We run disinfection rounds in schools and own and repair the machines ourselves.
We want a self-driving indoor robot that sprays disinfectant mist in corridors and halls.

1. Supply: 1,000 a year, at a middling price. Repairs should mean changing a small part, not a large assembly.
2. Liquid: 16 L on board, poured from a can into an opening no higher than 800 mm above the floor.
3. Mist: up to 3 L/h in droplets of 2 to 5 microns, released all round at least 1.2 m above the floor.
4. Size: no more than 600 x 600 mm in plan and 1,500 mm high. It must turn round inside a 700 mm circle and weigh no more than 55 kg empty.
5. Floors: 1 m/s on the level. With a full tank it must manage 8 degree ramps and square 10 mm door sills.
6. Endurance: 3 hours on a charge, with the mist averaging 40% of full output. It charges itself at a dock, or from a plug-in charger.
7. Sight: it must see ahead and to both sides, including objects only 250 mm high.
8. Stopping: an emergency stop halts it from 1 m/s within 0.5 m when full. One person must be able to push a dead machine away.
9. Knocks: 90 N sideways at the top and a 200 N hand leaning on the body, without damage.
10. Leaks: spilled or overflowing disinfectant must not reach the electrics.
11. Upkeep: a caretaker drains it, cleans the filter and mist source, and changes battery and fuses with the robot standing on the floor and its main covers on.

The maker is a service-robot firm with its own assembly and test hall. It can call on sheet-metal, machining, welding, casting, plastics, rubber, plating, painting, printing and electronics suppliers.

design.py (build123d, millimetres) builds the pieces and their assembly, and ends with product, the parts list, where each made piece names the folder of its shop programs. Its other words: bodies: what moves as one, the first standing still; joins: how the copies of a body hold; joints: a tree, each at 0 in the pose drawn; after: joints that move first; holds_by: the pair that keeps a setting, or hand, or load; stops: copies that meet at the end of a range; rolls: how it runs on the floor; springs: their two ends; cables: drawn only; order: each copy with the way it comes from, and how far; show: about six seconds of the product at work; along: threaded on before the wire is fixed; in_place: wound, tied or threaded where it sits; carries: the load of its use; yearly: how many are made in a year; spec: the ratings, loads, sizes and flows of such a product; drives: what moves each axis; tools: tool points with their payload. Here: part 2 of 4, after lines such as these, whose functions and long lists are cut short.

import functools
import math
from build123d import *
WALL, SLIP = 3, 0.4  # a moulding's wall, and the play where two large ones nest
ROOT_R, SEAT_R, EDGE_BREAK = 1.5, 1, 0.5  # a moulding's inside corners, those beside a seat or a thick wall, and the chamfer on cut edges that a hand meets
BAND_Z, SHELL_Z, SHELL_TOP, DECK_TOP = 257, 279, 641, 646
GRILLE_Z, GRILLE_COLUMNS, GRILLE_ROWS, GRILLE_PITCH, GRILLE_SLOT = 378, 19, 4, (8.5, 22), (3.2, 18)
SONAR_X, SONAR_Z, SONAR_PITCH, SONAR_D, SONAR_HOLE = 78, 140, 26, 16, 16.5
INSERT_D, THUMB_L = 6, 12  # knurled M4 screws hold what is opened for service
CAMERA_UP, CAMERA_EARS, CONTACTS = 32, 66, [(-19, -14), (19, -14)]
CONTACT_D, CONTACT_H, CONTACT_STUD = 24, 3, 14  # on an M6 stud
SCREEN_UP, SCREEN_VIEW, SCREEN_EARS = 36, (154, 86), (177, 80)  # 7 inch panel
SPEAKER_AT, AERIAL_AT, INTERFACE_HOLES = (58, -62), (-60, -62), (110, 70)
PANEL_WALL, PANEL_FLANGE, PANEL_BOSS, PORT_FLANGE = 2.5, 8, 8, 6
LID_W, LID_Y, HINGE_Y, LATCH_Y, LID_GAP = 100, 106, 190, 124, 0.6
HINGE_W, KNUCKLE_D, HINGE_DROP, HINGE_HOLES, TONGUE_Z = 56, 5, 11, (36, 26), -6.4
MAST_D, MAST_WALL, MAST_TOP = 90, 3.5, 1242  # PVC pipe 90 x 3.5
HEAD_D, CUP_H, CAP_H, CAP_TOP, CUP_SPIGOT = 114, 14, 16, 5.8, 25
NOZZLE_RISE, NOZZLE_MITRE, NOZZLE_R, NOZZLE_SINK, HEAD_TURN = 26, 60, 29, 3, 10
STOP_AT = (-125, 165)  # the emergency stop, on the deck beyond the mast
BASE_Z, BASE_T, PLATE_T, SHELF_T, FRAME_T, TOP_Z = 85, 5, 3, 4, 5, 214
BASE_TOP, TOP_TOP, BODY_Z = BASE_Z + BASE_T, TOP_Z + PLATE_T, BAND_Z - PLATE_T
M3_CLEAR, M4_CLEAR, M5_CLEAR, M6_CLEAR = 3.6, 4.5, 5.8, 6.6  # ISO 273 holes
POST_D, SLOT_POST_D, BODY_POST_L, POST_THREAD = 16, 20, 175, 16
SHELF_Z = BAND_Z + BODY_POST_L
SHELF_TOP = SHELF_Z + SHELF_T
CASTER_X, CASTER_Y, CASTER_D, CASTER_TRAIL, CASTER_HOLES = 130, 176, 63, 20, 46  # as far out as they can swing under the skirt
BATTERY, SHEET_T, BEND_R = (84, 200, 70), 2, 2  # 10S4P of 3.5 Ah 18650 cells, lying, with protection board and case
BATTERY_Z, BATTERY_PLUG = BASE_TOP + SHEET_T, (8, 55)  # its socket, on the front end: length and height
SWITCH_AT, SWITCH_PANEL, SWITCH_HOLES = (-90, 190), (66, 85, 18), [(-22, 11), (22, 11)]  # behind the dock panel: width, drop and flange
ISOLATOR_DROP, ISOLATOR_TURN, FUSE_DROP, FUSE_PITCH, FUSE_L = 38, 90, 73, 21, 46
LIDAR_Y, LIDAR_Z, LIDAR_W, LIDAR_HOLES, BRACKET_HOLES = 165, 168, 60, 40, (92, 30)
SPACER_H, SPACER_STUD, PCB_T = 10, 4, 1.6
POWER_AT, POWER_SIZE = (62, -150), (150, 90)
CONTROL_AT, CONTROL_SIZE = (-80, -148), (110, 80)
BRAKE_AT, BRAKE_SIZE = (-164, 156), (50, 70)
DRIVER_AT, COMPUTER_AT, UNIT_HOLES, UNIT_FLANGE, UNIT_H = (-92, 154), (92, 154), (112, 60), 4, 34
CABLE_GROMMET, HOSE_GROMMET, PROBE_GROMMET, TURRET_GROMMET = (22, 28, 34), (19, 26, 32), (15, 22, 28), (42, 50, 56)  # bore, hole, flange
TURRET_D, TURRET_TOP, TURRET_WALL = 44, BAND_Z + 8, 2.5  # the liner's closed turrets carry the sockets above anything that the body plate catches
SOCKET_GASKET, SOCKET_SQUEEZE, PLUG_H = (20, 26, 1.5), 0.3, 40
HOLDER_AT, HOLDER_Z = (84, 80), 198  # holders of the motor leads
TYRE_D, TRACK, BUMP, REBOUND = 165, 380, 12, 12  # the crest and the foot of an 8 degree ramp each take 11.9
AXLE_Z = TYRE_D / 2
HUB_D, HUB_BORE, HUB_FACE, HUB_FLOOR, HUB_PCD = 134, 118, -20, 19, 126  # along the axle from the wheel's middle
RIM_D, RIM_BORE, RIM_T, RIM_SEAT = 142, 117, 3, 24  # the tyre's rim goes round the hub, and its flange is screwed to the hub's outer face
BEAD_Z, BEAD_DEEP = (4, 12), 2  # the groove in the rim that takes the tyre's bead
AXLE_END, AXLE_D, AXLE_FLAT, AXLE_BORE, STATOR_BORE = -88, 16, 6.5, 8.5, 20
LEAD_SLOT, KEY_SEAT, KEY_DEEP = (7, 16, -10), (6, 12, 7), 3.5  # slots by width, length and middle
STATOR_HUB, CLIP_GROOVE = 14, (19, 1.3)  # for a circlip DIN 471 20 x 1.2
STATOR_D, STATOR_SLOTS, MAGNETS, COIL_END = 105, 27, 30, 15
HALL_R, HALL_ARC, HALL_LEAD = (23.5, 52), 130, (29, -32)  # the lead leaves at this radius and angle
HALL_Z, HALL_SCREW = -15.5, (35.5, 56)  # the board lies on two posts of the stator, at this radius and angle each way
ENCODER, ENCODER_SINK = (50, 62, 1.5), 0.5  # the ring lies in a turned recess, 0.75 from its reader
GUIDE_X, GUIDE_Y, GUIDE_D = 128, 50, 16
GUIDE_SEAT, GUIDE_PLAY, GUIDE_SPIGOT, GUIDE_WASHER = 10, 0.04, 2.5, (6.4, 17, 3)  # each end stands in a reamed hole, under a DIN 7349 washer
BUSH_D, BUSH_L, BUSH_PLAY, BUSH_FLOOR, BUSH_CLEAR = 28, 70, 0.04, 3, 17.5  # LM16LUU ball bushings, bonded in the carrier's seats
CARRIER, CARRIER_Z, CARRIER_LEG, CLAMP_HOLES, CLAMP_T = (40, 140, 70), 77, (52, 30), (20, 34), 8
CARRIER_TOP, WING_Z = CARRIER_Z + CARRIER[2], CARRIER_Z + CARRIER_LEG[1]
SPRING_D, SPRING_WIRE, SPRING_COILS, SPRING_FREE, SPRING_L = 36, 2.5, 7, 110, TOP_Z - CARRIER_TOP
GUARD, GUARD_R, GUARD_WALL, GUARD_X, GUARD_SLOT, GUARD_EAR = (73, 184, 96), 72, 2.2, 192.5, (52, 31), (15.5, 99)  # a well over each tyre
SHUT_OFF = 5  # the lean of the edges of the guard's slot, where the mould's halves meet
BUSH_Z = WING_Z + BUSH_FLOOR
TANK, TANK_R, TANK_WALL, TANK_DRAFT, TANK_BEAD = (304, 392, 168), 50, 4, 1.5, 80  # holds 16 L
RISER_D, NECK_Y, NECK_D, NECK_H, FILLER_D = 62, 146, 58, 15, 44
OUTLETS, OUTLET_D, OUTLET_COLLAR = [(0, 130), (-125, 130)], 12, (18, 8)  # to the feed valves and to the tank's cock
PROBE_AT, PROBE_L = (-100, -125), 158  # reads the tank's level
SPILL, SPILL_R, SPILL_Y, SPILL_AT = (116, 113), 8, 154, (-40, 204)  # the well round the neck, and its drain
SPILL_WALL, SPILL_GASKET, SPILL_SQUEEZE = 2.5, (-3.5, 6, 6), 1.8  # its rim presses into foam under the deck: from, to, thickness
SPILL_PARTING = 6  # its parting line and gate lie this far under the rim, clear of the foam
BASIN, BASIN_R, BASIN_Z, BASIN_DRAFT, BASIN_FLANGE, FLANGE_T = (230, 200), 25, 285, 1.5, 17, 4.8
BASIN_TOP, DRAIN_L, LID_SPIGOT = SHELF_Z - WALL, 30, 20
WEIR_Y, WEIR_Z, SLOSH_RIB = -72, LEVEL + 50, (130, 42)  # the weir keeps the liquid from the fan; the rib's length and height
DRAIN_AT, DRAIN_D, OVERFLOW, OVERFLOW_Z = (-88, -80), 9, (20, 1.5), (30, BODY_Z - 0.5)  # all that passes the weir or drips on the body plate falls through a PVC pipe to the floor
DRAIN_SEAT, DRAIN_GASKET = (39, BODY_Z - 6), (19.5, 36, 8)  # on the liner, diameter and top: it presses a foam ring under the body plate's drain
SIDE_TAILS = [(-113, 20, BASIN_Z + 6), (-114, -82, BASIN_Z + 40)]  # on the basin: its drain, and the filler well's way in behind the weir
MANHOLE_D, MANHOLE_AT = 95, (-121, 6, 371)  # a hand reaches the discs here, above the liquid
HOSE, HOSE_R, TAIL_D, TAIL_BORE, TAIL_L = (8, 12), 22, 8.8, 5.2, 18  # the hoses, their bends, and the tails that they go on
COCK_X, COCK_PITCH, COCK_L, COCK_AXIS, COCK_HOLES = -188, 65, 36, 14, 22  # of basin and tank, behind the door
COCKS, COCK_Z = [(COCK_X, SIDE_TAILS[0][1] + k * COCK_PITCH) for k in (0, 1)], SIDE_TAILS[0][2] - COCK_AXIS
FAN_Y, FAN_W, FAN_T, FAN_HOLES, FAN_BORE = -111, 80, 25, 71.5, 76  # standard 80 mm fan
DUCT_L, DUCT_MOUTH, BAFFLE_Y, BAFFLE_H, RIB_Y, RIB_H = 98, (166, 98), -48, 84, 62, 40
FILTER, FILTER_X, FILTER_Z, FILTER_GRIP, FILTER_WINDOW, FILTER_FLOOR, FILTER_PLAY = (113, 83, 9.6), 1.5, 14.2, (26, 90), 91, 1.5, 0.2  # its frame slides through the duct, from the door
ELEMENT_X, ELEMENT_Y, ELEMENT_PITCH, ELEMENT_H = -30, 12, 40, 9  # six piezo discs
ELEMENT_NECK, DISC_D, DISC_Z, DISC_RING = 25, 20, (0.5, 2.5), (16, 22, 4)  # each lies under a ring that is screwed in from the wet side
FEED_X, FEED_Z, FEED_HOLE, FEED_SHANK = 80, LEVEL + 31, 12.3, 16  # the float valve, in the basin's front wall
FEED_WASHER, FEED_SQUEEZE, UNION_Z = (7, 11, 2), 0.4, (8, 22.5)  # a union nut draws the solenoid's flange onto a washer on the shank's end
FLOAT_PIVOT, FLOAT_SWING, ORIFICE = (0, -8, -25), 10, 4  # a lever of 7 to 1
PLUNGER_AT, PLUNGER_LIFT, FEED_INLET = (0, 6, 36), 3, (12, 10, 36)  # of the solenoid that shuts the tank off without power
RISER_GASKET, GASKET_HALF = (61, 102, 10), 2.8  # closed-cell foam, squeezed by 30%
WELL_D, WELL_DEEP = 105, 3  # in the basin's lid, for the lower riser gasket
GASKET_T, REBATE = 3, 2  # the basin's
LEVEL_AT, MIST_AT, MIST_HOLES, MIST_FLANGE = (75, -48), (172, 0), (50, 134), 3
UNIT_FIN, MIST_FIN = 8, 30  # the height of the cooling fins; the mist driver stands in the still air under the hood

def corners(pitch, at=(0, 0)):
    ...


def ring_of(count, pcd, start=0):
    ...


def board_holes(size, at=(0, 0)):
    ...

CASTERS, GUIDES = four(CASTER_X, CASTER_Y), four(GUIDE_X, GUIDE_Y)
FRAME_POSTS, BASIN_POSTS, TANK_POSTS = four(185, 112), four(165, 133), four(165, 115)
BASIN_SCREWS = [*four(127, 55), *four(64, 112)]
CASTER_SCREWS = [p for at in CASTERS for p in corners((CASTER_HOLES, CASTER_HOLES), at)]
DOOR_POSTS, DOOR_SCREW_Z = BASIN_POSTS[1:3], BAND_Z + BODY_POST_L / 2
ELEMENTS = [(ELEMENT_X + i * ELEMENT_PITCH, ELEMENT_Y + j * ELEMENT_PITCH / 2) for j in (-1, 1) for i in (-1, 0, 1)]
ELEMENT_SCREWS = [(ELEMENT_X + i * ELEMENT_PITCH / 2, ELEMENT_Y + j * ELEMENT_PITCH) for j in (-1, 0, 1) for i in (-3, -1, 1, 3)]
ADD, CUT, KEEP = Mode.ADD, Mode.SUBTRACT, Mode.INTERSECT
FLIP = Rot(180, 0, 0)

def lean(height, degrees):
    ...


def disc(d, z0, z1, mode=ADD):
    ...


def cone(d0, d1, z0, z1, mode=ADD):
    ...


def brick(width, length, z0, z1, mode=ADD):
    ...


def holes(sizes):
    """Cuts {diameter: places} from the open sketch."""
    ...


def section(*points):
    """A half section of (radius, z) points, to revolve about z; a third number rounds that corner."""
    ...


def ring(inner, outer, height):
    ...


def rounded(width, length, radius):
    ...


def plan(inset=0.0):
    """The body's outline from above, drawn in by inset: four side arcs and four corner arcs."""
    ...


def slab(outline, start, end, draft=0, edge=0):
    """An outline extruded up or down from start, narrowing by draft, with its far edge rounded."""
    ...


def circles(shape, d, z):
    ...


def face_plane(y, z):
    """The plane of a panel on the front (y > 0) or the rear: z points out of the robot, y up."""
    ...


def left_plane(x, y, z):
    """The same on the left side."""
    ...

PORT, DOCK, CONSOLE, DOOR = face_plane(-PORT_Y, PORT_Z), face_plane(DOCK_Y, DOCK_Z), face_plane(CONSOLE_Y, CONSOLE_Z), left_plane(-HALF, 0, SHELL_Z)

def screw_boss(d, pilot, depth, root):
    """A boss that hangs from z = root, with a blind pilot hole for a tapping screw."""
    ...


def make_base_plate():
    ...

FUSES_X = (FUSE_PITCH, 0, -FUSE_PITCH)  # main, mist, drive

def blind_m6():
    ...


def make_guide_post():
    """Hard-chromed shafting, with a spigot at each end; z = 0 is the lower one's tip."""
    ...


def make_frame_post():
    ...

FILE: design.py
def make_dock_contact():
    r = CONTACT_D / 2
    with BuildPart() as contact:
        revolve(section((0, -CONTACT_STUD), (2.4, -CONTACT_STUD), (3, 0.6 - CONTACT_STUD), (3, 0), (r, 0), (r, CONTACT_H - 1), (r - 1, CONTACT_H), (0, CONTACT_H)), Axis.Z)
    return contact.part


def circuit_board(size):
    with BuildPart() as board:
        with BuildSketch():
            Rectangle(*size)
            holes({3.2: board_holes(size)})
        extrude(amount=PCB_T)
    return board.part


def make_power_board():
    return circuit_board(POWER_SIZE)


def make_controller_board():
    return circuit_board(CONTROL_SIZE)


def make_brake_board():
    return circuit_board(BRAKE_SIZE)


# ================================================================ drive wheel
# The wheel's pieces lie along z, outward from the wheel's middle; the axle's flat faces +x, which is down.
def make_carrier():
    """Slides on two guide posts; z = 0 is the face that the clamp plate is drawn toward."""
    width, length, height = CARRIER
    leg, step = CARRIER_LEG
    with BuildPart() as carrier:
        brick(width, length, step, height)
        brick(width, leg, 0, step)
        with BuildSketch(Plane.YZ):
            SlotCenterToCenter(2 * (AXLE_Z - CARRIER_Z), AXLE_D, rotation=90)
        extrude(amount=width, both=True, mode=CUT)
        with Locations((0, GUIDE_Y), (0, -GUIDE_Y)):
            disc(BUSH_CLEAR, step, height, CUT)
            disc(BUSH_D, step + BUSH_FLOOR, height, CUT)
            cone(BUSH_D, BUSH_D + 1, height - 0.5, height, CUT)
        with Locations(*corners(CLAMP_HOLES)):
            blind_m6()
    return carrier.part


def make_clamp_plate():
    with BuildPart() as plate:
        with BuildSketch():
            RectangleRounded(CARRIER[0], CARRIER_LEG[0], 3)
            holes({M6_CLEAR: corners(CLAMP_HOLES)})
        extrude(amount=CLAMP_T)
    return plate.part


def make_spring():
    with BuildPart() as spring:
        disc(SPRING_D, 0, SPRING_L)
        disc(SPRING_D - 2 * SPRING_WIRE, 0, SPRING_L, CUT)
    return spring.part


def guard_body(inset=0):
    width, length, height = GUARD
    with BuildPart() as body:
        with BuildSketch():
            Rectangle(width - 2 * inset, length - 2 * inset)
        extrude(amount=height - inset, taper=1)
        fillet(body.edges().filter_by(Axis.X).group_by(Axis.Z)[-1], GUARD_R - inset)
        fillet([edge for edge in body.edges() if edge.center().Z > 1 and abs(edge.center().X) > 1], 5 - inset)
    return body.part


def guard_slot():
    """The axle's way through the inner wall; it widens downward."""
    half, height = GUARD_SLOT[0] / 2, GUARD_SLOT[1]
    foot = half + lean(height, SHUT_OFF)
    with BuildPart() as slot:
        with BuildSketch(Plane.YZ.offset(-GUARD[0] / 2)) as profile:
            Polygon((-foot, 0), (foot, 0), (half, height), (-half, height), align=None)
            fillet(profile.vertices().group_by(Axis.Y)[-1], 20)
        extrude(amount=4, both=True)
    return slot.part


def make_wheel_guard():
    """Stands on the base plate, and keeps what the tyre throws from the bay; the axle passes its inner wall, at -x."""
    x, y = GUARD_EAR
    with BuildPart() as guard:
        add(guard_body())
        with Locations((x, 0)):
            add(slab(rounded(18, 2 * y + 14, 4), 0, GUARD_WALL, 1))
        add(guard_body(GUARD_WALL), mode=CUT)
        add(guard_slot(), mode=CUT)
        with Locations((x, y), (x, -y)):
            disc(M4_CLEAR, 0, GUARD_WALL, CUT)
    return guard.part


CLAMP_MID, FLAT_L, AXLE_DEEP = GUIDE_X - TRACK / 2, CARRIER[0] + 0.6, 83
COVER_BEARING, HUB_BEARING, SEAL_SEAT = (17, 35, 10), (12, 28, 8), (17, 30, 6)  # 6003, 6001, lip seal
SEAT_N7, SEAT_F6, SEAT_F7 = 0.015, 0.02, 0.03  # the turning outer rings are tight in their seats; the standing inner rings and the stator slide on
END_FLOAT = 0.5  # the cover's bearing, bonded against its shoulder, locates the wheel; the hub's floats this far from its own
AXLE_STEPS = [(AXLE_D, AXLE_END), (COVER_BEARING[0] - SEAT_F6, -41), (22, HUB_FACE), (STATOR_BORE - SEAT_F7, 0), (16, STATOR_HUB + 3.5),
              (HUB_BEARING[0] - SEAT_F6, HUB_FLOOR - END_FLOAT), (0, HUB_FLOOR + HUB_BEARING[2])]  # diameter, from z


def make_axle():
    with BuildPart() as axle:
        for (d, start), (_, end) in zip(AXLE_STEPS, AXLE_STEPS[1:]):
            with BuildPart() as step:
                disc(d, start, end)
                if d != 22:  # a lead-in on the side that parts come from
                    chamfer(step.edges().filter_by(GeomType.CIRCLE).sort_by(Axis.Z)[0 if start < HUB_FACE else -1], 0.5)
        add(Pos(0, 0, STATOR_HUB) * ring(CLIP_GROOVE[0], STATOR_BORE + 1, CLIP_GROOVE[1]), mode=CUT)
        disc(AXLE_BORE, AXLE_END, AXLE_END + AXLE_DEEP, CUT)
        with Locations((AXLE_FLAT + 5, 0)):
            brick(10, 20, CLAMP_MID - FLAT_L / 2, CLAMP_MID + FLAT_L / 2, CUT)
        with BuildSketch(Plane.YZ), Locations((0, LEAD_SLOT[2])):  # the leads leave the bore here
            SlotOverall(LEAD_SLOT[1], LEAD_SLOT[0], rotation=90)
        extrude(amount=12, both=True, mode=CUT)
        with BuildSketch(Plane.YZ.offset(STATOR_BORE / 2 - KEY_DEEP)), Locations((0, KEY_SEAT[2])):  # DIN 6885 key seat
            SlotOverall(KEY_SEAT[1], KEY_SEAT[0], rotation=90)
        extrude(amount=5, mode=CUT)
    return axle.part


HUB_TOP, MAGNET_END, HUB_TAP, COVER_SCREWS = 33, 13, 10, ring_of(6, HUB_PCD)
HUB_OUTSIDE = [(HUB_D / 2 - 1, 24), (58, 24), (25, 27), (20, HUB_TOP), (0, HUB_TOP)]


def make_hub():
    r, bore, seat, deep = HUB_D / 2, HUB_BORE / 2, (HUB_BEARING[1] - SEAT_N7) / 2, HUB_FLOOR + HUB_BEARING[2]
    with BuildPart() as hub:
        revolve(section((0, deep + 2), (seat - 2.6, deep + 2, 1.5), (seat - 2.5, deep), (seat, deep), (seat, HUB_FLOOR + 0.5), (seat + 0.5, HUB_FLOOR), (bore - 3.5, HUB_FLOOR, 2), (bore - 3, MAGNET_END),
                        (bore, MAGNET_END), (bore, HUB_FACE + 0.5), (bore + 0.5, HUB_FACE), (r, HUB_FACE), (r, 23), *HUB_OUTSIDE), Axis.Z)
        with Locations(*COVER_SCREWS):  # the cover's from inside, the rim's from outside
            disc(4, HUB_FACE, HUB_FACE + HUB_TAP, CUT)
            disc(3.3, HUB_FACE + HUB_TAP, HUB_FACE + HUB_TAP + 2, CUT)
            disc(4, RIM_SEAT - HUB_TAP, RIM_SEAT, CUT)
            disc(3.3, RIM_SEAT - HUB_TAP - 2, RIM_SEAT - HUB_TAP, CUT)
    return hub.part


def make_rim():
    """Carries the bonded tyre, and slides over the hub from outside, so that a worn tyre leaves the hub in use."""
    start, end = HUB_FACE + 0.5, RIM_SEAT + RIM_T
    with BuildPart() as rim:
        disc(RIM_D, start, end)
        chamfer(rim.edges().filter_by(GeomType.CIRCLE), EDGE_BREAK)
        disc(HUB_D + 0.1, start, RIM_SEAT, CUT)
        disc(RIM_BORE, RIM_SEAT, end, CUT)
        add(Pos(0, 0, BEAD_Z[0]) * ring(RIM_D - 2 * BEAD_DEEP, RIM_D + 2, BEAD_Z[1] - BEAD_Z[0]), mode=CUT)
        with Locations(*COVER_SCREWS):
            disc(M4_CLEAR, RIM_SEAT, end, CUT)
    return rim.part


COVER_D, COVER_T, COVER_END, COVER_BOSS, COVER_NECK, COVER_PILOT = 140, 4, -39, 44, 20, 3
ENCODER_SEAT = ENCODER[1] + 0.1
COVER_OUTSIDE = [(COVER_BOSS / 2, -29), (55, HUB_FACE - COVER_T), (COVER_D / 2, HUB_FACE - COVER_T)]


def make_side_cover():
    pilot, seat, seal = HUB_BORE / 2 - 0.02, (COVER_BEARING[1] - SEAT_N7) / 2, SEAL_SEAT[1] / 2
    floor, top, sunk = HUB_FACE - COVER_BEARING[2], HUB_FACE + COVER_PILOT, HUB_FACE - ENCODER_SINK
    with BuildPart() as cover:
        revolve(section((COVER_NECK / 2, COVER_END), (COVER_BOSS / 2, COVER_END), *COVER_OUTSIDE, (COVER_D / 2, HUB_FACE), (pilot, HUB_FACE), (pilot, top - 0.5), (pilot - 0.5, top), (pilot - 3.7, top), (pilot - 4, HUB_FACE, 1.5),
                        (ENCODER_SEAT / 2, HUB_FACE), (ENCODER_SEAT / 2, sunk), (seat + 0.5, sunk), (seat, sunk - 0.5), (seat, floor), (seal, floor), (seal, floor - SEAL_SEAT[2]),
                        (COVER_NECK / 2, floor - SEAL_SEAT[2])), Axis.Z)
        chamfer(circles(cover, COVER_D, HUB_FACE) + circles(cover, COVER_D, HUB_FACE - COVER_T) + circles(cover, COVER_BOSS, COVER_END), EDGE_BREAK)
        with Locations(*COVER_SCREWS):
            disc(M4_CLEAR, HUB_FACE - COVER_T, HUB_FACE, CUT)
    return cover.part


HALL = Pos(0, 0, HALL_Z) * FLIP * Rot(0, 0, -HALL_LEAD[1])
HALL_HOLES = [ring_of(1, 2 * HALL_SCREW[0], side * HALL_SCREW[1])[0] for side in (1, -1)]
HALL_POSTS = [tuple((HALL * Pos(hole)).position)[:2] for hole in HALL_HOLES]


def make_hall_board():
    """An arc beside the coil ends, with three Hall switches and the encoder's reader; two screws place it on the stator."""
    inner, outer = HALL_R
    with BuildPart() as board:
        with BuildSketch():
            Circle(outer)
            Circle(inner, mode=CUT)
            Polygon((0, 0), Vector(2 * outer, 0).rotate(Axis.Z, -HALL_ARC / 2), (2 * outer, 0), Vector(2 * outer, 0).rotate(Axis.Z, HALL_ARC / 2), align=None, mode=KEEP)
            holes({3.2: HALL_HOLES})
        extrude(amount=PCB_T)
    return board.part


# ================================================================ mist unit
TANK_MID = TANK[2] / 2


def tank_body(inset=0):
    """The tank's outside, or its room at inset; the riser runs through it."""
    width, length, height = TANK
    outline, wide, neck = rounded(width - 2 * inset, length - 2 * inset, TANK_R - inset), RISER_D + 2 * inset + 2 * lean(TANK_MID - inset, TANK_DRAFT), NECK_D - 2 * inset
    with BuildPart() as body:
        add([slab(outline, TANK_MID, height - inset, TANK_DRAFT, 14 - inset), slab(outline, TANK_MID, inset, TANK_DRAFT, 14 - inset)])
        cone(wide, RISER_D + 2 * inset, inset, TANK_MID, CUT)
        cone(RISER_D + 2 * inset, wide, TANK_MID, height - inset, CUT)
        with Locations((0, NECK_Y)):
            cone(neck + 1, neck, height - inset, height + NECK_H - inset)
        for d, radius in ((wide, 7 - inset), (neck + 1, 2 + inset), (neck, 5 - inset)):
            fillet([e for e in body.edges().filter_by(GeomType.CIRCLE) if abs(2 * e.radius - d) < 0.01], radius)
        with Locations(*[Pos(0, y, z) * Rot(0, 90, 0) for y in (-TANK_BEAD, TANK_BEAD) for z in (-12, height + 12)]):  # beads stiffen floor and roof
            Cylinder(16 + inset, 2 * width, mode=CUT)
    return body.part


def make_tank():
    with BuildPart() as tank:
        add(tank_body())
        add(tank_body(TANK_WALL), mode=CUT)
        with Locations((0, NECK_Y)):
            disc(FILLER_D, TANK[2], TANK[2] + NECK_H, CUT)
        with Locations(PROBE_AT):
            disc(PROBE_GROMMET[1], TANK[2] - TANK_WALL, TANK[2], CUT)
        with Locations(*OUTLETS):
            disc(OUTLET_D, 0, TANK_WALL, CUT)
    return tank.part


def tail(root=0):
    """A tapered hose tail from z = 0 up, with a lead-in; root carries it on into a wall."""
    cone(TAIL_D, TAIL_D - 0.5, -root, TAIL_L - 2)
    cone(TAIL_D - 0.5, HOSE[0] - 0.8, TAIL_L - 2, TAIL_L)


OUTLET_TAIL = [(HOSE[0] - 0.8, TAIL_L), (TAIL_D + 0.4, TAIL_L - 3.5), (TAIL_D + 0.4, TAIL_L - 4), (TAIL_D - 0.4, TAIL_L - 5), (TAIL_D - 0.4, 0)]  # diameter, z
OUTLET_END = -OUTLET_COLLAR[1] - TANK_WALL


def make_tank_outlet():
    """A barbed tail from z = 0 up, on a collar and spigot that are spin-welded to the tank's floor."""
    (collar, thick), spigot = OUTLET_COLLAR, OUTLET_D / 2 - 0.05
    with BuildPart() as outlet:
        revolve(section((TAIL_BORE / 2, TAIL_L), *[(d / 2, z) for d, z in OUTLET_TAIL], (collar / 2, 0), (collar / 2, -thick), (spigot, -thick), (spigot, OUTLET_END + 0.5), (spigot - 0.5, OUTLET_END),
                        (TAIL_BORE / 2, OUTLET_END)), Axis.Z)
    return outlet.part


def spill_outline(grow=0.0):
    return rounded(SPILL[0] + 2 * grow, SPILL[1] + 2 * grow, SPILL_R + grow)


SPILL_GASKET_Z = DECK_TOP - WALL - SPILL_GASKET[2]
SPILL_H, SPILL_DRAIN = SPILL_GASKET_Z + SPILL_SQUEEZE - SHELF_TOP - TANK[2], (SPILL_AT[0], SPILL_AT[1] - SPILL_Y)


def make_filler_well():
    """Catches all that passes the deck's opening and the lid's hinge beside the neck; z = 0 lies on the tank's roof."""
    with BuildPart() as well:
        add(slab(spill_outline(SPILL_WALL), SPILL_H - SPILL_PARTING, 0, 1, 3))
        add(slab(spill_outline(SPILL_WALL), SPILL_H - SPILL_PARTING, SPILL_H, 1))
        add(slab(spill_outline(), SPILL_H, SPILL_WALL, 1, 1), mode=CUT)
        with Locations((0, NECK_Y - SPILL_Y)):
            cone(NECK_D + 6, NECK_D + 6.2, 0, SPILL_WALL, CUT)
        with Locations(Pos(SPILL_DRAIN) * FLIP):
            tail()
            cone(TAIL_BORE + 0.4, TAIL_BORE, -SPILL_WALL, TAIL_L, CUT)
    return well.part


def make_well_gasket():
    with BuildPart() as gasket:
        with BuildSketch():
            add(spill_outline(SPILL_GASKET[1]))
            add(spill_outline(SPILL_GASKET[0]), mode=CUT)
        extrude(amount=SPILL_GASKET[2])
    return gasket.part


def make_overflow_pipe():
    return ring(OVERFLOW[0] - 2 * OVERFLOW[1], OVERFLOW[0], OVERFLOW_Z[1] - OVERFLOW_Z[0])


def make_riser_gasket():
    return ring(*RISER_GASKET)


def make_drain_gasket():
    return ring(*DRAIN_GASKET)


def basin_outline(grow=0.0):
    return rounded(BASIN[0] + 2 * grow, BASIN[1] + 2 * grow, BASIN_R + grow)


@functools.cache
def basin_body(inset=0):
    """The basin's outer body, or its room at inset; z = 0 is its underside."""
    return slab(basin_outline(-inset), BASIN_TOP - BASIN_Z, inset, BASIN_DRAFT, 8 - inset)


FAN = face_plane(FAN_Y, GRILLE_Z)
FEED = Pos(FEED_X, 0, 0) * face_plane(BASIN[1] / 2 - lean(BASIN_TOP - FEED_Z, BASIN_DRAFT), FEED_Z).location * Rot(BASIN_DRAFT, 0, 0)  # square to the wall, on its outside
BASIN_TAILS, MANHOLE = [Pos(at) * Rot(0, -90, 0) for at in SIDE_TAILS], left_plane(*MANHOLE_AT).location


def fan_way():
    return Pos(0, 0, -BASIN_Z) * FAN.location * Pos(0, 0, -10) * Cone(FAN_BORE / 2 - 0.4, FAN_BORE / 2, 20, mode=Mode.PRIVATE)


def make_basin(drilled=True):
    top, way, down = BASIN_TOP - BASIN_Z, fan_way(), Pos(0, 0, -BASIN_Z)
    with BuildPart() as weir:
        with Locations((0, WEIR_Y)):
            add(slab(rounded(BASIN[0] + 10, 3, 0.5), WALL / 2, WEIR_Z - BASIN_Z, 0.55))
        add(basin_body(WALL / 2), mode=KEEP)
    with BuildPart() as basin:
        add(basin_body())
        add(slab(basin_outline(BASIN_FLANGE), top, top - FLANGE_T, 2))
        with Locations(down * FAN.location):  # the fan's mouth and its bosses
            cone(FAN_BORE + 5.4, FAN_BORE + 4.6, -15, 0)
            with Locations(*corners((FAN_HOLES, FAN_HOLES))):
                cone(8, 7.4, -15, 0)
                cone(2.6, 2.8, -12, 0, CUT)
        with Locations(*[down * place for place in BASIN_TAILS]):
            tail(8)
            cone(TAIL_BORE - 0.6, TAIL_BORE, -11, TAIL_L, CUT)
        with Locations(down * MANHOLE):
            cone(MANHOLE_D + 5.6, MANHOLE_D + 5.2, -14, 0)
            cone(MANHOLE_D - 0.2, MANHOLE_D + 0.2, -14, 0, CUT)
        add(basin_body(WALL), mode=CUT)
        add(way, mode=CUT)
        add(weir.part)
        with Locations((ELEMENT_X, ELEMENT_Y)):  # damps the slosh fore and aft
            add(slab(rounded(SLOSH_RIB[0], 2.4, 0.8), WALL, WALL + SLOSH_RIB[1], 0.6))
        extrude(Pos(0, 0, top - REBATE) * basin_outline(3), REBATE, mode=CUT)
        with Locations(*BASIN_SCREWS):
            cone(4.5, 4.6, top - FLANGE_T, top, CUT)
        with Locations(*ELEMENTS):
            disc(ELEMENT_NECK + 0.2, 0, WALL, CUT)
        with Locations((ELEMENT_X, ELEMENT_Y)):  # ribs keep the floor flat over the seals
            with GridLocations(0, ELEMENT_PITCH, 1, 3):
                add(slab(rounded(3 * ELEMENT_PITCH, 2.2, 0.6), 0, 2 - ELEMENT_H, 1))
            with GridLocations(ELEMENT_PITCH, 0, 4, 1):
                add(slab(rounded(2.2, 2 * ELEMENT_PITCH, 0.6), 0, 2 - ELEMENT_H, 1))
        with Locations(*ELEMENT_SCREWS):
            screw_boss(7.4, 2.8, ELEMENT_H, 0)
        with Locations(LEVEL_AT):
            disc(8.3, 0, WALL, CUT)
        with Locations(DRAIN_AT):  # dips into the body plate's drain, clear of its edge
            cone(DRAIN_D + 2.4, DRAIN_D + 3.6, -DRAIN_L, 0)
            cone(DRAIN_D, DRAIN_D + 0.6, -DRAIN_L, WALL, CUT)
        if drilled:
            with Locations(down * FEED):
                disc(FEED_HOLE, -WALL - 1, 1, CUT)
    return basin.part


def make_basin_gasket():
    with BuildPart() as gasket:
        with BuildSketch():
            add(basin_outline(GASKET_HALF))
            add(basin_outline(-GASKET_HALF), mode=CUT)
        extrude(amount=GASKET_T)
    return gasket.part


def make_basin_lid():
    """Its baffle turns the fan's air down over the liquid, and with the rib bears the gasket's push; its spigot centres the tank."""
    floor = WALL - WELL_DEEP
    with BuildPart() as lid:
        extrude(basin_outline(BASIN_FLANGE), WALL)
        cone(WELL_D + 4.6, WELL_D + 5, -WELL_DEEP, 0)
        for y, deep in ((BAFFLE_Y, BAFFLE_H), (RIB_Y, RIB_H)):
            with Locations((0, y)):
                add(slab(rounded(BASIN[0] - 12, 3, 1.2), 0, -deep, 0.55))
        cone(WELL_D - 0.4, WELL_D, floor, WALL, CUT)
        cone(RISER_D + 2, RISER_D + 1.2, floor, LID_SPIGOT)
        cone(RISER_D - 3.8, RISER_D - 2.8, -WELL_DEEP, LID_SPIGOT, CUT)
        add(slab(rounded(8, RISER_D + 10, 1), LID_SPIGOT + 1, WALL, 2), mode=CUT)  # condensate runs back through these slots
        with Locations(*BASIN_SCREWS):
            disc(M4_CLEAR, 0, WALL, CUT)
    return lid.part


def make_element_clamp():
    with BuildPart() as plate:
        with BuildSketch():
            with Locations((ELEMENT_X, ELEMENT_Y)):
                RectangleRounded(3 * ELEMENT_PITCH + 14, 2 * ELEMENT_PITCH + 14, 7)
            holes({14: ELEMENTS, 3.9: ELEMENT_SCREWS})
        extrude(amount=SHEET_T)
    return plate.part


@functools.cache
def duct_body(inset=0.0):
    with BuildPart() as body:
        root = FAN_W + 8
        for z, (width, height) in ((inset, (root, root)), (DUCT_L, DUCT_MOUTH)):
            add(Pos(0, 0, z) * rounded(width - 2 * inset, height - 2 * inset, 7 - inset))
        loft()
    return body.part


def filter_slots():
    """Through the duct's left and right walls; they widen outward for the slides."""
    _, height, thick = FILTER
    slot = rounded(thick + 2 * FILTER_PLAY + 0.4, height + 2 * FILTER_PLAY + 0.4, 0.6)
    return [Pos(0, 0, FILTER_Z + thick / 2) * Rot(0, side * 90, 0) * slab(slot, 58, 40, 0.6) for side in (-1, 1)]


def make_air_duct():
    """Leads air from the grille to the fan, whose face is z = 0. The filter's frame slides on the ends of six ribs."""
    with BuildPart() as duct:
        add(duct_body())
        add(duct_body(2.5), mode=CUT)
        with GridLocations(22, FILTER[1] - 1, 3, 2):
            add(slab(rounded(1.8, 4.4, 0.6), 2.5, FILTER_Z, 0.6))
        add(filter_slots(), mode=CUT)
        disc(FAN_BORE, 0, 2.5, CUT)
        with Locations(*corners((FAN_HOLES, FAN_HOLES))):
            disc(4, 0, 2.5, CUT)
    return duct.part


FILTER_GRIP_X = FILTER_X - FILTER[0] / 2 + 2 - FILTER_GRIP[0] / 2


def filter_pocket(inset=2):
    return Pos(FILTER_X, 0) * slab(rounded(FILTER[0] - 2 * inset, FILTER[1] - 2 * inset, 1), FILTER[2], FILTER_FLOOR, 1)


def grip_pocket(inset=2):
    return Pos(FILTER_GRIP_X, 0) * slab(rounded(FILTER_GRIP[0] - 2 * inset, FILTER_GRIP[1] - 2 * inset, 1), FILTER[2], FILTER_FLOOR, 1)


def make_filter_frame():
    """A tray for the pad, whose grid faces the fan. Its grip stops on the duct, and a pip on the grid clicks in behind the duct's wall."""
    width, height, thick = FILTER
    with BuildPart() as frame:
        with Locations((FILTER_X, 0)):
            add(slab(rounded(width, height, 3), thick, 0, 1))
        with Locations((FILTER_GRIP_X, 0)):
            add(slab(rounded(*FILTER_GRIP, 3), thick, 0, 1))
        add([filter_pocket(), grip_pocket()], mode=CUT)
        with GridLocations(0, height / 2 - 1.5, 1, 2):
            add(slab(rounded(FILTER_WINDOW, height / 2 - 7.5, 2), 0, FILTER_FLOOR, 1), mode=CUT)
        with Locations((0.7 - FILTER_WINDOW / 2, 0)):
            cone(1.6, 4.4, -0.8, 0)
    return frame.part

# ================================================================ bought parts, to their catalogue sizes
def screw(d, length, head):
    """head: "cap" (ISO 4762), "button" (ISO 7380) or "tapping"."""
    across, high = {"cap": (1.5 * d + 1, d), "button": ({3: 5.7, 4: 7.6, 5: 9.5, 6: 10.5}.get(d, 0), 0.55 * d), "tapping": (1.89 * d, 0.83 * d)}[head]
    crown = {"cap": [(0.5, 0.9), (0.45, 1)], "button": [(0.5, 0.15), (0.45, 0.4), (0.2, 1)]}.get(head, [(0.5, 0.5), (0.3, 1)])
    tip = [(0.1 * d, -length), (d / 2, 0.8 * d - length)] if head == "tapping" else [(0.39 * d, -length), (d / 2, 0.11 * d - length)]
    with BuildPart() as part:
        revolve(section((0, -length), *tip, (d / 2, 0), (across / 2, 0), *[(r * across, z * high) for r, z in crown], (0, high)), Axis.Z)
        with BuildSketch(Plane.XY.offset(high)):
            if head in ("cap", "button"):
                RegularPolygon(d * (0.4 if head == "cap" else 0.31), 6, major_radius=False)
            else:
                Rectangle(0.9 * d, 0.2 * d)
                Rectangle(0.2 * d, 0.9 * d)
        extrude(amount=-0.55 * high, mode=CUT)
    return part.part


def make_thumb_screw():  # DIN 464
    with BuildPart() as part:
        add(stack((4, -THUMB_L, 0), (8, 0, 6), (16, 6, 9.5)))
        with PolarLocations(8.2, 24):
            disc(1.2, 6, 9.5, CUT)
    return part.part


def nut(d, flats, height):
    with BuildPart() as part:
        with BuildSketch():
            RegularPolygon(flats / 2, 6, major_radius=False)
            Circle(d / 2, mode=CUT)
        extrude(amount=height)
    return part.part


def stack(*steps):
    """A round part from (diameter, from z, to z) steps."""
    with BuildPart() as part:
        for step in steps:
            disc(*step)
    return part.part


def o_ring(bore, cord):
    with BuildPart() as part:
        Torus((bore + cord) / 2, cord / 2)
    return part.part


def bearing_rings(bore, outside, width):
    race = bore + 0.32 * (outside - bore)
    return ring(bore, race, width), ring(race + 0.1, outside, width)


def make_tyre():
    with BuildPart() as tyre:
        disc(TYRE_D, HUB_FACE, 23)
        fillet(tyre.edges().filter_by(GeomType.CIRCLE), 7)
        disc(RIM_D - 1, HUB_FACE, 23, CUT)  # stretched over the rim, and bonded
        add(Pos(0, 0, BEAD_Z[0] + 0.2) * ring(RIM_D - 2 * BEAD_DEEP, RIM_D, BEAD_Z[1] - BEAD_Z[0] - 0.4))
        with Locations((0, 0, -5), (0, 0, 6)):  # tread grooves
            add(ring(TYRE_D - 4, TYRE_D + 2, 2), mode=CUT)
    return tyre.part


def make_stator():
    with BuildPart() as stator:
        with BuildSketch(Plane.XY.offset(-11)):
            Circle(38)
            with PolarLocations(44, STATOR_SLOTS):
                Rectangle(14, 4.6)
            with PolarLocations(STATOR_D / 2 - 1.1, STATOR_SLOTS):
                Rectangle(1.8, 9.6)
            Circle(33, mode=CUT)
        extrude(amount=22)
        disc(66, 2, 6)
        disc(32, 0, STATOR_HUB)
        with PolarLocations(24, 4, 45):
            disc(12, 2, 6, CUT)
        disc(STATOR_BORE, 0, STATOR_HUB, CUT)
        with Locations((STATOR_BORE / 2, 0)):
            brick(5.6, KEY_SEAT[0], 0, STATOR_HUB, CUT)
        with Locations(*HALL_POSTS):
            disc(4.8, HALL_Z, -11)
            disc(3, HALL_Z, HALL_Z + 6, CUT)
        with Locations((-31.5, 0)):  # phase terminal
            brick(5, 12, -10, 2)
    return stator.part


def make_winding():
    with BuildPart() as winding:
        with BuildSketch(Plane.YZ.offset(39)):
            RectangleRounded(8.2, 2 * COIL_END, 3)
            Rectangle(4.6, 22, mode=CUT)
        coil = extrude(amount=11, mode=Mode.PRIVATE)
        with PolarLocations(0, STATOR_SLOTS):
            add(coil)
        add(Pos(0, 0, 12) * ring(74, 80, 2))  # the links between the coils
    return winding.part


def make_magnet_ring():
    with BuildPart() as rotor:
        with BuildSketch(Plane.XY.offset(-MAGNET_END)):
            Circle(HUB_BORE / 2 - 0.02)
            Circle(HUB_BORE / 2 - 3, mode=CUT)
            with PolarLocations(STATOR_D / 2 + 2.2, MAGNETS):
                Rectangle(3.2, 9.6)
        extrude(amount=2 * MAGNET_END)
    return rotor.part


def make_circlip():
    with BuildPart() as clip:
        add(ring(CLIP_GROOVE[0], CLIP_GROOVE[0] + 5.2, 1.2))
        with Locations((-12, 0)):
            brick(3.6, 9, 0, 1.2)
            brick(8, 1.5, 0, 1.2, CUT)
    return clip.part


def make_lead_boot():
    """Stretched over the axle's end, which is z = 0."""
    with BuildPart() as boot:
        disc(AXLE_D + 3, -2, 5)
        disc(AXLE_D - 0.4, 0, 5, CUT)
        disc(AXLE_BORE - 0.5, -2, 0, CUT)
    return boot.part


def make_lead_holder():
    """Hangs from z = 0; both leads of a motor pass its eye."""
    eye = HOLDER_Z - TOP_Z
    with BuildPart() as holder:
        brick(20, 20, -2, 0)
        brick(15, 6, eye - 4, -2)
        brick(10.4, 6, eye - 2.05, eye + 2.05, CUT)
    return holder.part


def grommet(bore, hole, flange, wall=PLATE_T):
    """Pushed from above into a wall that stands on z = 0, until its tapered lip springs out below."""
    with BuildPart() as part:
        cone(hole - 1.5, hole + 1.6, -2.5, 0)
        add(stack((hole, 0, wall), (flange, wall, wall + 1.5)))
        disc(bore, -2.5, wall + 1.5, CUT)
    return part.part


def make_key():
    with BuildPart() as key:
        with BuildSketch():
            SlotOverall(KEY_SEAT[1], KEY_SEAT[0], rotation=90)
        extrude(amount=KEY_SEAT[0])
    return key.part


def make_bush():
    with BuildPart() as bush:
        disc(BUSH_D - BUSH_PLAY, 0, BUSH_L)
        chamfer(bush.edges().filter_by(GeomType.CIRCLE), 0.5)
        with Locations((0, 0, 8.5), (0, 0, BUSH_L - 10.1)):  # its clip grooves
            add(ring(BUSH_D - 1, BUSH_D + 1, 1.6), mode=CUT)
        disc(GUIDE_D + 0.04, 0, BUSH_L, CUT)
    return bush.part


def make_caster_plate():
    with BuildPart() as plate:
        with BuildSketch():
            RectangleRounded(CASTER_HOLES + 16, CASTER_HOLES + 16, 7)
            holes({5.5: corners((CASTER_HOLES, CASTER_HOLES))})
        extrude(amount=-4)
        disc(46, -10, -4)
        disc(10, -16.1, -10)
        disc(18, -18, -16.1)
    return plate.part


CASTER_AXLE = (0, -CASTER_TRAIL, CASTER_D / 2 - BASE_Z)


def make_caster_fork():
    with BuildPart() as fork:
        disc(48, -16, -10.1)
        disc(10.1, -16, -10.1, CUT)
        with BuildSketch(Plane.YZ.offset(12), Plane.YZ.offset(-14.5)):
            Polygon((18, -14), (-18, -14), (-CASTER_TRAIL - 9, CASTER_AXLE[2] + 2), (-CASTER_TRAIL - 5, CASTER_AXLE[2] - 8), (-CASTER_TRAIL + 7, CASTER_AXLE[2] - 8), (18, -24), align=None)
        extrude(amount=2.5)
        with Locations(Pos(CASTER_AXLE) * Rot(0, 90, 0)):
            disc(8, -12, 12)
            disc(13, 14.5, 17)
            disc(13, -17, -14.5)
    return fork.part


def make_caster_wheel():
    with BuildPart() as wheel:
        disc(CASTER_D, -11, 11)
        fillet(wheel.edges().filter_by(GeomType.CIRCLE), 5)
        disc(18, -11.8, 11.8)
        disc(8.1, -11.8, 11.8, CUT)
    return wheel.part


def make_battery():
    with BuildPart() as pack:
        brick(*BATTERY[:2], 0, BATTERY[2])
        fillet(pack.edges(), 4)
        with Locations((0, (BATTERY[1] + BATTERY_PLUG[0]) / 2, BATTERY_PLUG[1])):  # XT60 socket
            Box(16, BATTERY_PLUG[0], 8)
    return pack.part


def cased_unit(pitch, hole, fins, flange=UNIT_FLANGE, fin_height=UNIT_FIN):
    """An electronic unit on a flange with four feet, with its terminals on a step along its -y side."""
    width, length, roof = pitch[0] - 14, pitch[1] + 30, UNIT_H - UNIT_FIN
    with BuildPart() as unit:
        add(slab(rounded(pitch[0] + 12, length, 4), 1.5, flange))
        with Locations(*corners(pitch)):
            disc(10, 0, 1.5)
            disc(hole, 0, flange, CUT)
        brick(width, length, flange, roof)
        with Locations((0, 9)), GridLocations(width / fins, 0, fins, 1):
            brick(2, length - 18, roof, roof + fin_height)
        with Locations((0, 8 - length / 2)):
            brick(width - 10, 10, roof, UNIT_H - 2)
    return unit.part


def hex_spacer(d, flats, height, stud):
    with BuildPart() as spacer:
        add(nut(d, flats, height))
        disc(d, -stud, max(3, height - 10))
    return spacer.part


def make_isolator():
    """Its keyed bush stands out through the bracket, whose face is z = 0; the terminals are at its back and sides."""
    with BuildPart() as switch:
        add(slab(rounded(43, 43, 4), -SHEET_T, -56))
        disc(22, -SHEET_T, 7)
        with Locations((0, 11.3)):
            brick(3, 2.6, -SHEET_T, -0.2)
        disc(6.1, -20, 7, CUT)
    return switch.part


def make_isolator_knob():
    with BuildPart() as knob:
        add(stack((6, -19.9, 7.1), (30, 7.1, 11)))
        add(slab(rounded(8, 34, 3), 11, 26, 2))
    return knob.part


def make_fuse_holder():
    """The bracket's face is z = 0; the fuse comes out with the cap."""
    with BuildPart() as holder:
        add(stack((12, 6 - FUSE_L, 0), (17, 0, 3), (14, 3, 16)))
        brick(6.3, 10, -FUSE_L, 6 - FUSE_L)
    return holder.part


def make_lidar():
    with BuildPart() as lidar:
        extrude(rounded(LIDAR_W - 1, LIDAR_W, 6), 54)
        cone(54, 48, 54, 83)
        with Locations(*corners((LIDAR_HOLES, LIDAR_HOLES))):
            disc(3, 0, 6, CUT)
    return lidar.part


def make_sonar():
    """Two transducers on their board; z = 0 is the skirt's outer face."""
    with BuildPart() as sonar:
        brick(45, 20, -14.6, -13)
        brick(10, 6, -20, -14.6)
        brick(9, 8, -13, -WALL - 0.08)  # its foot is glued to the wall
        with GridLocations(SONAR_PITCH, 0, 2, 1):
            disc(SONAR_D, -13, -0.8)
            disc(SONAR_D - 3, -2, -0.8, CUT)
    return sonar.part


def make_camera():
    with BuildPart() as camera:
        extrude(rounded(58, 17, 6), -11)
        with BuildSketch(Plane.XY.offset(-PANEL_BOSS)):
            SlotCenterToCenter(CAMERA_EARS, 7)
            holes({3.2: [(-CAMERA_EARS / 2, 0), (CAMERA_EARS / 2, 0)]})
        extrude(amount=-1.5)
        with GridLocations(18, 0, 3, 1):
            disc(8, 0, 1)
    return camera.part


def make_screen():
    with BuildPart() as screen:
        brick(SCREEN_VIEW[0] + 11, SCREEN_VIEW[1] + 14, -PANEL_BOSS, 0)
        with BuildSketch(Plane.XY.offset(-PANEL_BOSS)):
            RectangleRounded(SCREEN_EARS[0] + 8, SCREEN_EARS[1] + 12, 3)
            holes({3.2: corners(SCREEN_EARS)})
        extrude(amount=-1.5)
        with Locations(*corners(INTERFACE_HOLES)):
            disc(6, -16, -PANEL_BOSS - 1.5)
            disc(3, -16, -10, CUT)
    return screen.part


def make_interface_board():
    with BuildPart() as board:
        with BuildSketch():
            RectangleRounded(INTERFACE_HOLES[0] + 10, INTERFACE_HOLES[1] + 10, 3)
            holes({3.2: corners(INTERFACE_HOLES)})
        extrude(amount=PCB_T)
        brick(30, 30, PCB_T, 8)
        with Locations((0, 33)):
            brick(90, 8, PCB_T, 9)
    return board.part


def make_rocker():
    with BuildPart() as switch:
        brick(21, 15, 0, 2)
        brick(19, 12.7, -11, 0)
        brick(7.8, 4.8, -17.1, -11)
        with BuildSketch(Plane.XZ):
            Polygon((-8.3, 2), (8.3, 2), (8.3, 5.1), (-8.3, 3.1), align=None)
        extrude(amount=5, both=True)
    return switch.part


def make_ring_terminal():
    """z = 0 bears on the lock nut; the lead is crimped in the barrel."""
    with BuildPart() as terminal:
        disc(12, -1, 0)
        with Locations((0, 8)):
            brick(4, 8, -1, 0)
        with Locations(Pos(0, 7, -2.2) * Rot(-90, 0, 0)):
            disc(4, 0, 5)
        disc(6.4, -1, 0, CUT)
    return terminal.part


def make_stop_knob():
    with BuildPart() as knob:
        disc(40, 18, 30)
        fillet(knob.edges().sort_by(Axis.Z)[-1], 6)
        disc(22, 10, 18)
    return knob.part


def make_fan_frame():
    with BuildPart() as frame:
        with BuildSketch():
            RectangleRounded(FAN_W, FAN_W, 4)
            holes({FAN_BORE: [(0, 0)], 4.3: corners((FAN_HOLES, FAN_HOLES))})
        extrude(amount=FAN_T)
        with PolarLocations(0, 2, 45, 180):
            brick(FAN_BORE + 2, 3, 0, 3)
        disc(32, 0, 3)
        disc(22, 3, 18)
    return frame.part


def make_fan_rotor():
    with BuildPart() as rotor:
        with PolarLocations(25, 7), Locations(Pos(0, 0, 13.5) * Rot(42, 0, 0)):
            Box(22, 20, 1.2)
        disc(33, 3.1, 23)
        disc(22.1, 3.1, 18.1, CUT)
    return rotor.part


def make_piezo_element():
    """A disc's holder, with its contacts; z = 0 bears under the basin's floor."""
    neck, thread, seat, top = ELEMENT_NECK / 2, DISC_RING[1] / 2, DISC_D / 2 + 0.1, DISC_Z[1] + DISC_RING[2]
    with BuildPart() as element:
        revolve(section((0, -ELEMENT_H), (18, -ELEMENT_H), (18, 0), (16.2, 0), (16.2, -1.6), (13.6, -1.6), (13.6, 0), (neck, 0), (neck, top), (thread, top), (thread, DISC_Z[1] - 0.4),
                        (seat, DISC_Z[1] - 0.4), (seat, DISC_Z[0]), (0, DISC_Z[0])), Axis.Z)
    return element.part


def make_disc_ring():
    with BuildPart() as part:
        add(ring(*DISC_RING))
        brick(DISC_RING[1] - 2, 2.5, DISC_RING[2] - 2, DISC_RING[2], CUT)  # for its key
    return part.part


COCK_TAILS = [Pos(side * COCK_L / 2, 0, COCK_AXIS) * Rot(0, side * 90, 0) for side in (1, -1)]  # in, and out to a hose for the can


def make_drain_valve():
    """A straight cock along x, screwed down on z = 0."""
    with BuildPart() as valve:
        add(slab(rounded(COCK_L, 20, 3), 0, COCK_AXIS + 10))
        with Locations(*COCK_TAILS):
            tail()
            disc(TAIL_BORE, -COCK_L / 2, TAIL_L, CUT)
        disc(12, COCK_AXIS - 8, COCK_AXIS + 10, CUT)
        with GridLocations(COCK_HOLES, 0, 2, 1):
            disc(3, 0, 6, CUT)
    return valve.part


def make_drain_tap():
    """Its bore and its wing lie across the cock when shut."""
    with BuildPart() as tap:
        add(stack((11.98, -7.9, 10.1), (14, 10.1, 14)))
        add(slab(rounded(6, 36, 2.5), 14, 30))
        with Locations(Rot(90, 0, 0)):
            disc(TAIL_BORE, -7, 7, CUT)
    return tap.part


FLOAT_DOWN = Pos(FLOAT_PIVOT) * Rot(-FLOAT_SWING, 0, 0)


def make_float_valve():
    """Its shank stands out through the wall, whose outside is z = 0; the lever hangs between its cheeks and falls on their bar."""
    seat = FLOAT_PIVOT[2] + 3
    with BuildPart() as valve:
        add(stack((12, -WALL, FEED_SHANK), (20, -WALL - 2, -WALL), (14, seat, -WALL - 2)))
        with Locations((5.6, FLOAT_PIVOT[1] - 1), (-5.6, FLOAT_PIVOT[1] - 1)):
            brick(2.8, 14, seat - 14, seat + 4)
        with Locations(Pos(FLOAT_PIVOT) * Rot(0, 90, 0)):
            disc(2, -7, 7)
        with Locations(FLOAT_DOWN * Pos(0, -4)):
            brick(14, 2, -10, -6)
        disc(7, seat + 6, FEED_SHANK, CUT)
        disc(ORIFICE, seat, seat + 6, CUT)
    return valve.part


def make_float_lever():
    """About its pivot: the rubber-faced short arm, and the hollow float on the long one."""
    with BuildPart() as lever:
        with BuildSketch(Plane.YZ):
            Polygon((13, 3), (-3, 3), (-3, -30), (-8, -34), (-8, -50), (3, -45), (3, -3), (13, -3), align=None)
            Circle(1.05, mode=CUT)
        extrude(amount=4, both=True)
        with Locations((0, -19)):
            add(slab(rounded(30, 26, 6), -80, -30))
    return lever.part


FEED_TAIL, FEED_FLANGE = Pos(FEED_INLET) * Rot(0, 90, 0), FEED_SHANK + FEED_WASHER[2] - FEED_SQUEEZE
PLUNGER = Pos(PLUNGER_AT) * Rot(-90, 0, 0)


def make_union_nut():
    """Captive behind the solenoid's flange, so that it is tightened with the coil held upright."""
    start, end = UNION_Z
    with BuildPart() as union:
        add(Pos(0, 0, start) * nut(8.8, 17, end - start))
        disc(12, start, FEED_FLANGE + 2, CUT)
    return union.part


def make_feed_solenoid():
    """Its flange faces the float valve's shank; the coil is up, and a strainer lies in its tail."""
    with BuildPart() as valve:
        add(stack((10.8, FEED_FLANGE, FEED_FLANGE + 2), (8.6, FEED_FLANGE + 2, UNION_Z[1] + 0.5)))
        with Locations((0, 3)):
            brick(24, 26, UNION_Z[1] + 0.5, PLUNGER_AT[2] + 14)
        with Locations(PLUNGER):
            disc(26, 10, 38)
        with Locations(FEED_TAIL):
            tail()
            disc(TAIL_BORE, -8, TAIL_L, CUT)
        disc(ORIFICE + 0.6, FEED_FLANGE, PLUNGER_AT[2] + 3, CUT)
        with Locations(PLUNGER):
            disc(ORIFICE, -PLUNGER_AT[1], 0, CUT)
            disc(15, 0, 8, CUT)
            disc(10.1, 8, 24 + PLUNGER_LIFT, CUT)
    return valve.part


def hose(start, end, *corners):
    """From one tail to another, bent at the corners."""
    path = [(start * Pos(0, 0, 1)).position, *corners, (end * Pos(0, 0, 1)).position]
    with BuildPart() as part:
        with BuildLine() as line:
            FilletPolyline(*path, radius=HOSE_R) if corners else Line(*path)
        with BuildSketch(Plane(path[0], z_dir=Vector(path[1]) - path[0])):
            Circle(HOSE[1] / 2)
            Circle(HOSE[0] / 2, mode=CUT)
        sweep(path=line.wire())
    return part.part


def bung(bore, flange, deep):
    """Hollow, so that its thin skirt gives; a finger lifts the ring and pulls."""
    with BuildPart() as plug:
        disc(flange, 0, 3)
        disc(bore + 0.8, 3 - deep, 0)
        cone(bore - 1.5, bore + 0.8, -deep, 3 - deep)
        disc(bore - 3.2, -deep, 0, CUT)
        with Locations((0, 0, 7)):
            Torus(17, 2)
        with Locations((0, 17)):
            brick(10, 3, 3, 7)
    return plug.part


def hinge_leaf(side):
    """One leaf of the lid's friction hinge, whose axis is x: side 1 lies under the deck, -1 under the lid."""
    spans = [(x, HINGE_W / 4) for x in (-3 * HINGE_W / 8, 3 * HINGE_W / 8)] if side > 0 else [(0, HINGE_W / 2 - 0.2)]
    with BuildPart() as leaf:
        for x, width in spans:
            with Locations(Pos(x, 0, 0) * Rot(0, 90, 0)):
                Cylinder(KNUCKLE_D / 2, width)
            with Locations((x, side * 1.4)):
                brick(width, 1.5, -HINGE_DROP, 0)
        with Locations((0, side * 9.65)):
            brick(HINGE_W - 6, 18, -HINGE_DROP - 1.5, -HINGE_DROP)
        with Locations(*[(x, side * HINGE_HOLES[1] / 2) for x in (-HINGE_HOLES[0] / 2, HINGE_HOLES[0] / 2)]):
            disc(3.2, -HINGE_DROP - 1.5, -HINGE_DROP, CUT)
        with Locations(Rot(0, 90, 0)):
            Cylinder(1.25 if side > 0 else 1.28, HINGE_W, mode=ADD if side > 0 else CUT)
    return leaf.part


def make_latch_housing():
    with BuildPart() as housing:
        revolve(section((5.05, -6), (8, -6), (8, 0), (12, 0), (12, 2), (11, 9), (5.05, 9)), Axis.Z)
    return housing.part


def make_latch_barrel():
    with BuildPart() as barrel:
        add(stack((20, 9.1, 13), (10, TONGUE_Z, 9.1)))
        brick(2, 14, 11.5, 13, CUT)
        brick(6, 6, TONGUE_Z - SHEET_T, TONGUE_Z)
        disc(4, TONGUE_Z - SHEET_T, 0, CUT)
    return barrel.part


def make_led_strip():
    with BuildPart() as strip:
        add(slab(plan(11), 0, 10, 1))
        add(slab(plan(13 + lean(2, 1)), 0, 10, 1), mode=CUT)
    return strip.part


# ================================================================ places
SIDES = [Location(), Rot(0, 0, 180)]  # right, left
WHEELS = [side * Plane((TRACK / 2, 0, AXLE_Z), x_dir=(0, 0, -1), z_dir=(1, 0, 0)).location for side in SIDES]
CARRIERS = [side * Pos(GUIDE_X, 0, 0) for side in SIDES]
SLIDES = [carrier * Pos(0, y, 0) for carrier in CARRIERS for y in (GUIDE_Y, -GUIDE_Y)]
HEAD = Pos(0, 0, MAST_TOP + CUP_H) * Rot(0, 0, HEAD_TURN)
SCREEN = CONSOLE.location * Pos(0, SCREEN_UP, -PANEL_WALL)
CAMERA = DOCK.location * Pos(0, CAMERA_UP, -PANEL_WALL)
DUCT = FAN.location * Pos(0, 0, FAN_T)
HINGE, LATCH = Pos(0, HINGE_Y, DECK_TOP), Pos(0, LATCH_Y, DECK_TOP)
BOARD_Z, CLAMP_Z, TANK_TOP = BASE_TOP + SPACER_H, AXLE_Z - AXLE_FLAT - CLAMP_T, SHELF_TOP + TANK[2]
STOP, PLUG_Z, MIST_Z = Pos(*STOP_AT, DECK_TOP), TURRET_TOP + SOCKET_GASKET[2] - SOCKET_SQUEEZE, BAND_Z + SPACER_H
SWITCHES = Pos(SWITCH_AT[0], 0, 0) * face_plane(SWITCH_AT[1], TOP_Z).location
ISOLATOR, FUSES = SWITCHES * Pos(0, -ISOLATOR_DROP), [SWITCHES * Pos(-x, -FUSE_DROP) for x in FUSES_X]
STANDOFFS = [left_plane(x - POST_D / 2, y, DOOR_SCREW_Z).location for x, y in DOOR_POSTS]
WELL_Z, BASIN_SCREW_Z = SHELF_Z - WELL_DEEP, BASIN_TOP - FLANGE_T - 0.8
LOCK_NUT_Z = -PANEL_WALL - 1.6 - 3  # a washer and a thin nut hold each dock contact, so that no plastic lies in the terminal's joint


def over(places, z):
    return [Pos(x, y, z) for x, y in places]


def under(places, z):
    return [Pos(x, y, z) * FLIP for x, y in places]


def spot(place, x=0, y=0, z=0):
    return tuple((place * Pos(x, y, z)).position)


# Each hose falls or runs level, and never rises: the tail that it comes from, the one that it goes to, and its corners
OUTLET_TAILS, SPILL_TAIL = under(OUTLETS, SHELF_TOP - OUTLET_COLLAR[1]), Pos(*SPILL_AT, TANK_TOP) * FLIP
VALVES = over(COCKS, COCK_Z)
TAPS = [valve * Pos(0, 0, COCK_AXIS) for valve in VALVES]
FEED_WAY = (OUTLET_TAILS[0], FEED * FEED_TAIL, (*OUTLETS[0], 400), (OUTLETS[0][0], *spot(FEED * FEED_TAIL)[1:]))
DRAIN_WAY = (BASIN_TAILS[0], VALVES[0] * COCK_TAILS[0])
TANK_WAY = (OUTLET_TAILS[1], VALVES[1] * COCK_TAILS[0], (*OUTLETS[1], 385), (OUTLETS[1][0], *spot(TAPS[1])[1:]))
SPILL_WAY = (SPILL_TAIL, BASIN_TAILS[1], (*SPILL_AT, 530), (-135, 204, 515), (-192, 145, 500), (-192, SIDE_TAILS[1][1], 460), (-192, *SIDE_TAILS[1][1:]))

if __name__ == "__main__":
    post_screw, m5x10, m4x6, m3x6 = (screw(d, length, "button") for d, length in ((6, 16), (5, 10), (4, 6), (3, 6)))
    small_tapping, m3x5, spacer = screw(2.9, 9.5, "tapping"), screw(3, 5, "button"), hex_spacer(3, 5.5, SPACER_H, SPACER_STUD)
    thumb_screw, fuse_holder = make_thumb_screw(), make_fuse_holder()
    cover_inner, cover_outer = bearing_rings(*COVER_BEARING)
    hub_inner, hub_outer = bearing_rings(*HUB_BEARING)

    def at(places, piece):
        return [place * piece for place in places]

    def in_wheels(place=Location()):
        return [wheel * place for wheel in WHEELS]

    assembly = Compound(children=[
        Pos(0, 0, BASE_Z) * make_base_plate(),  # Base plate-1
        *at(over(CASTERS, BASE_Z), make_caster_plate()),  # Caster plate
        *at(over(CASTERS, BASE_Z), make_caster_fork()),  # Caster fork
        *at([place * Pos(CASTER_AXLE) * Rot(0, 90, 0) for place in over(CASTERS, BASE_Z)], make_caster_wheel()),  # Caster wheel
        *at(under(CASTER_SCREWS, BASE_Z - 4), m5x10),  # Caster screw
        *at([slide * Pos(0, 0, BASE_TOP - GUIDE_SPIGOT) for slide in SLIDES], make_guide_post()),  # Guide post
        *at(over(FRAME_POSTS, BASE_TOP), make_frame_post()),  # Frame post
        *at(under(GUIDES, BASE_Z) + over(GUIDES, TOP_TOP), ring(*GUIDE_WASHER)),  # Guide washer
        *at(under(GUIDES, BASE_Z - GUIDE_WASHER[2]) + under(FRAME_POSTS, BASE_Z) + over(GUIDES, TOP_TOP + GUIDE_WASHER[2]) + over(FRAME_POSTS, TOP_TOP), post_screw),  # Chassis screw
        # suspension
        *at([carrier * Pos(0, 0, CARRIER_Z) for carrier in CARRIERS], make_carrier()),  # Carrier
        *at([slide * Pos(0, 0, BUSH_Z) for slide in SLIDES], make_bush()),  # Bush
        *at([slide * Pos(0, 0, CARRIER_TOP) for slide in SLIDES], make_spring()),  # Spring
        *at([slide * Pos(0, 0, BASE_TOP) for slide in SLIDES], ring(GUIDE_D - 0.4, 28, WING_Z - REBOUND - BASE_TOP)),  # Rebound buffer
        *at([slide * Pos(0, 0, TOP_Z) * FLIP for slide in SLIDES], ring(GUIDE_D - 0.4, 26, TOP_Z - BUSH_Z - BUSH_L - BUMP)),  # Bump sleeve
        *at([carrier * Pos(0, 0, CLAMP_Z) for carrier in CARRIERS], make_clamp_plate()),  # Clamp plate
        *at([carrier * place for carrier in CARRIERS for place in under(corners(CLAMP_HOLES), CLAMP_Z)], screw(6, 20, "cap")),  # Clamp screw
        # hub motors
        *at(WHEELS, make_axle()),  # Axle
        *at(in_wheels(Plane.YZ.offset(STATOR_BORE / 2 - KEY_DEEP).location * Pos(0, KEY_SEAT[2])), make_key()),  # Key
        *at(WHEELS, make_stator()),  # Stator
        *at(WHEELS, make_winding()),  # Winding
        *at(in_wheels(Pos(0, 0, STATOR_HUB + 0.05)), make_circlip()),  # Circlip
        *at(in_wheels(HALL), make_hall_board()),  # Hall board
        *at([board * place for board in in_wheels(HALL) for place in over(HALL_HOLES, PCB_T)], m3x6),  # Hall screw
        *at(WHEELS, make_hub()),  # Hub
        *at(WHEELS, make_magnet_ring()),  # Magnet ring
        *at(WHEELS, make_rim()),  # Rim
        *at([wheel * place for wheel in WHEELS for place in over(COVER_SCREWS, RIM_SEAT + RIM_T)], screw(4, 10, "button")),  # Rim screw
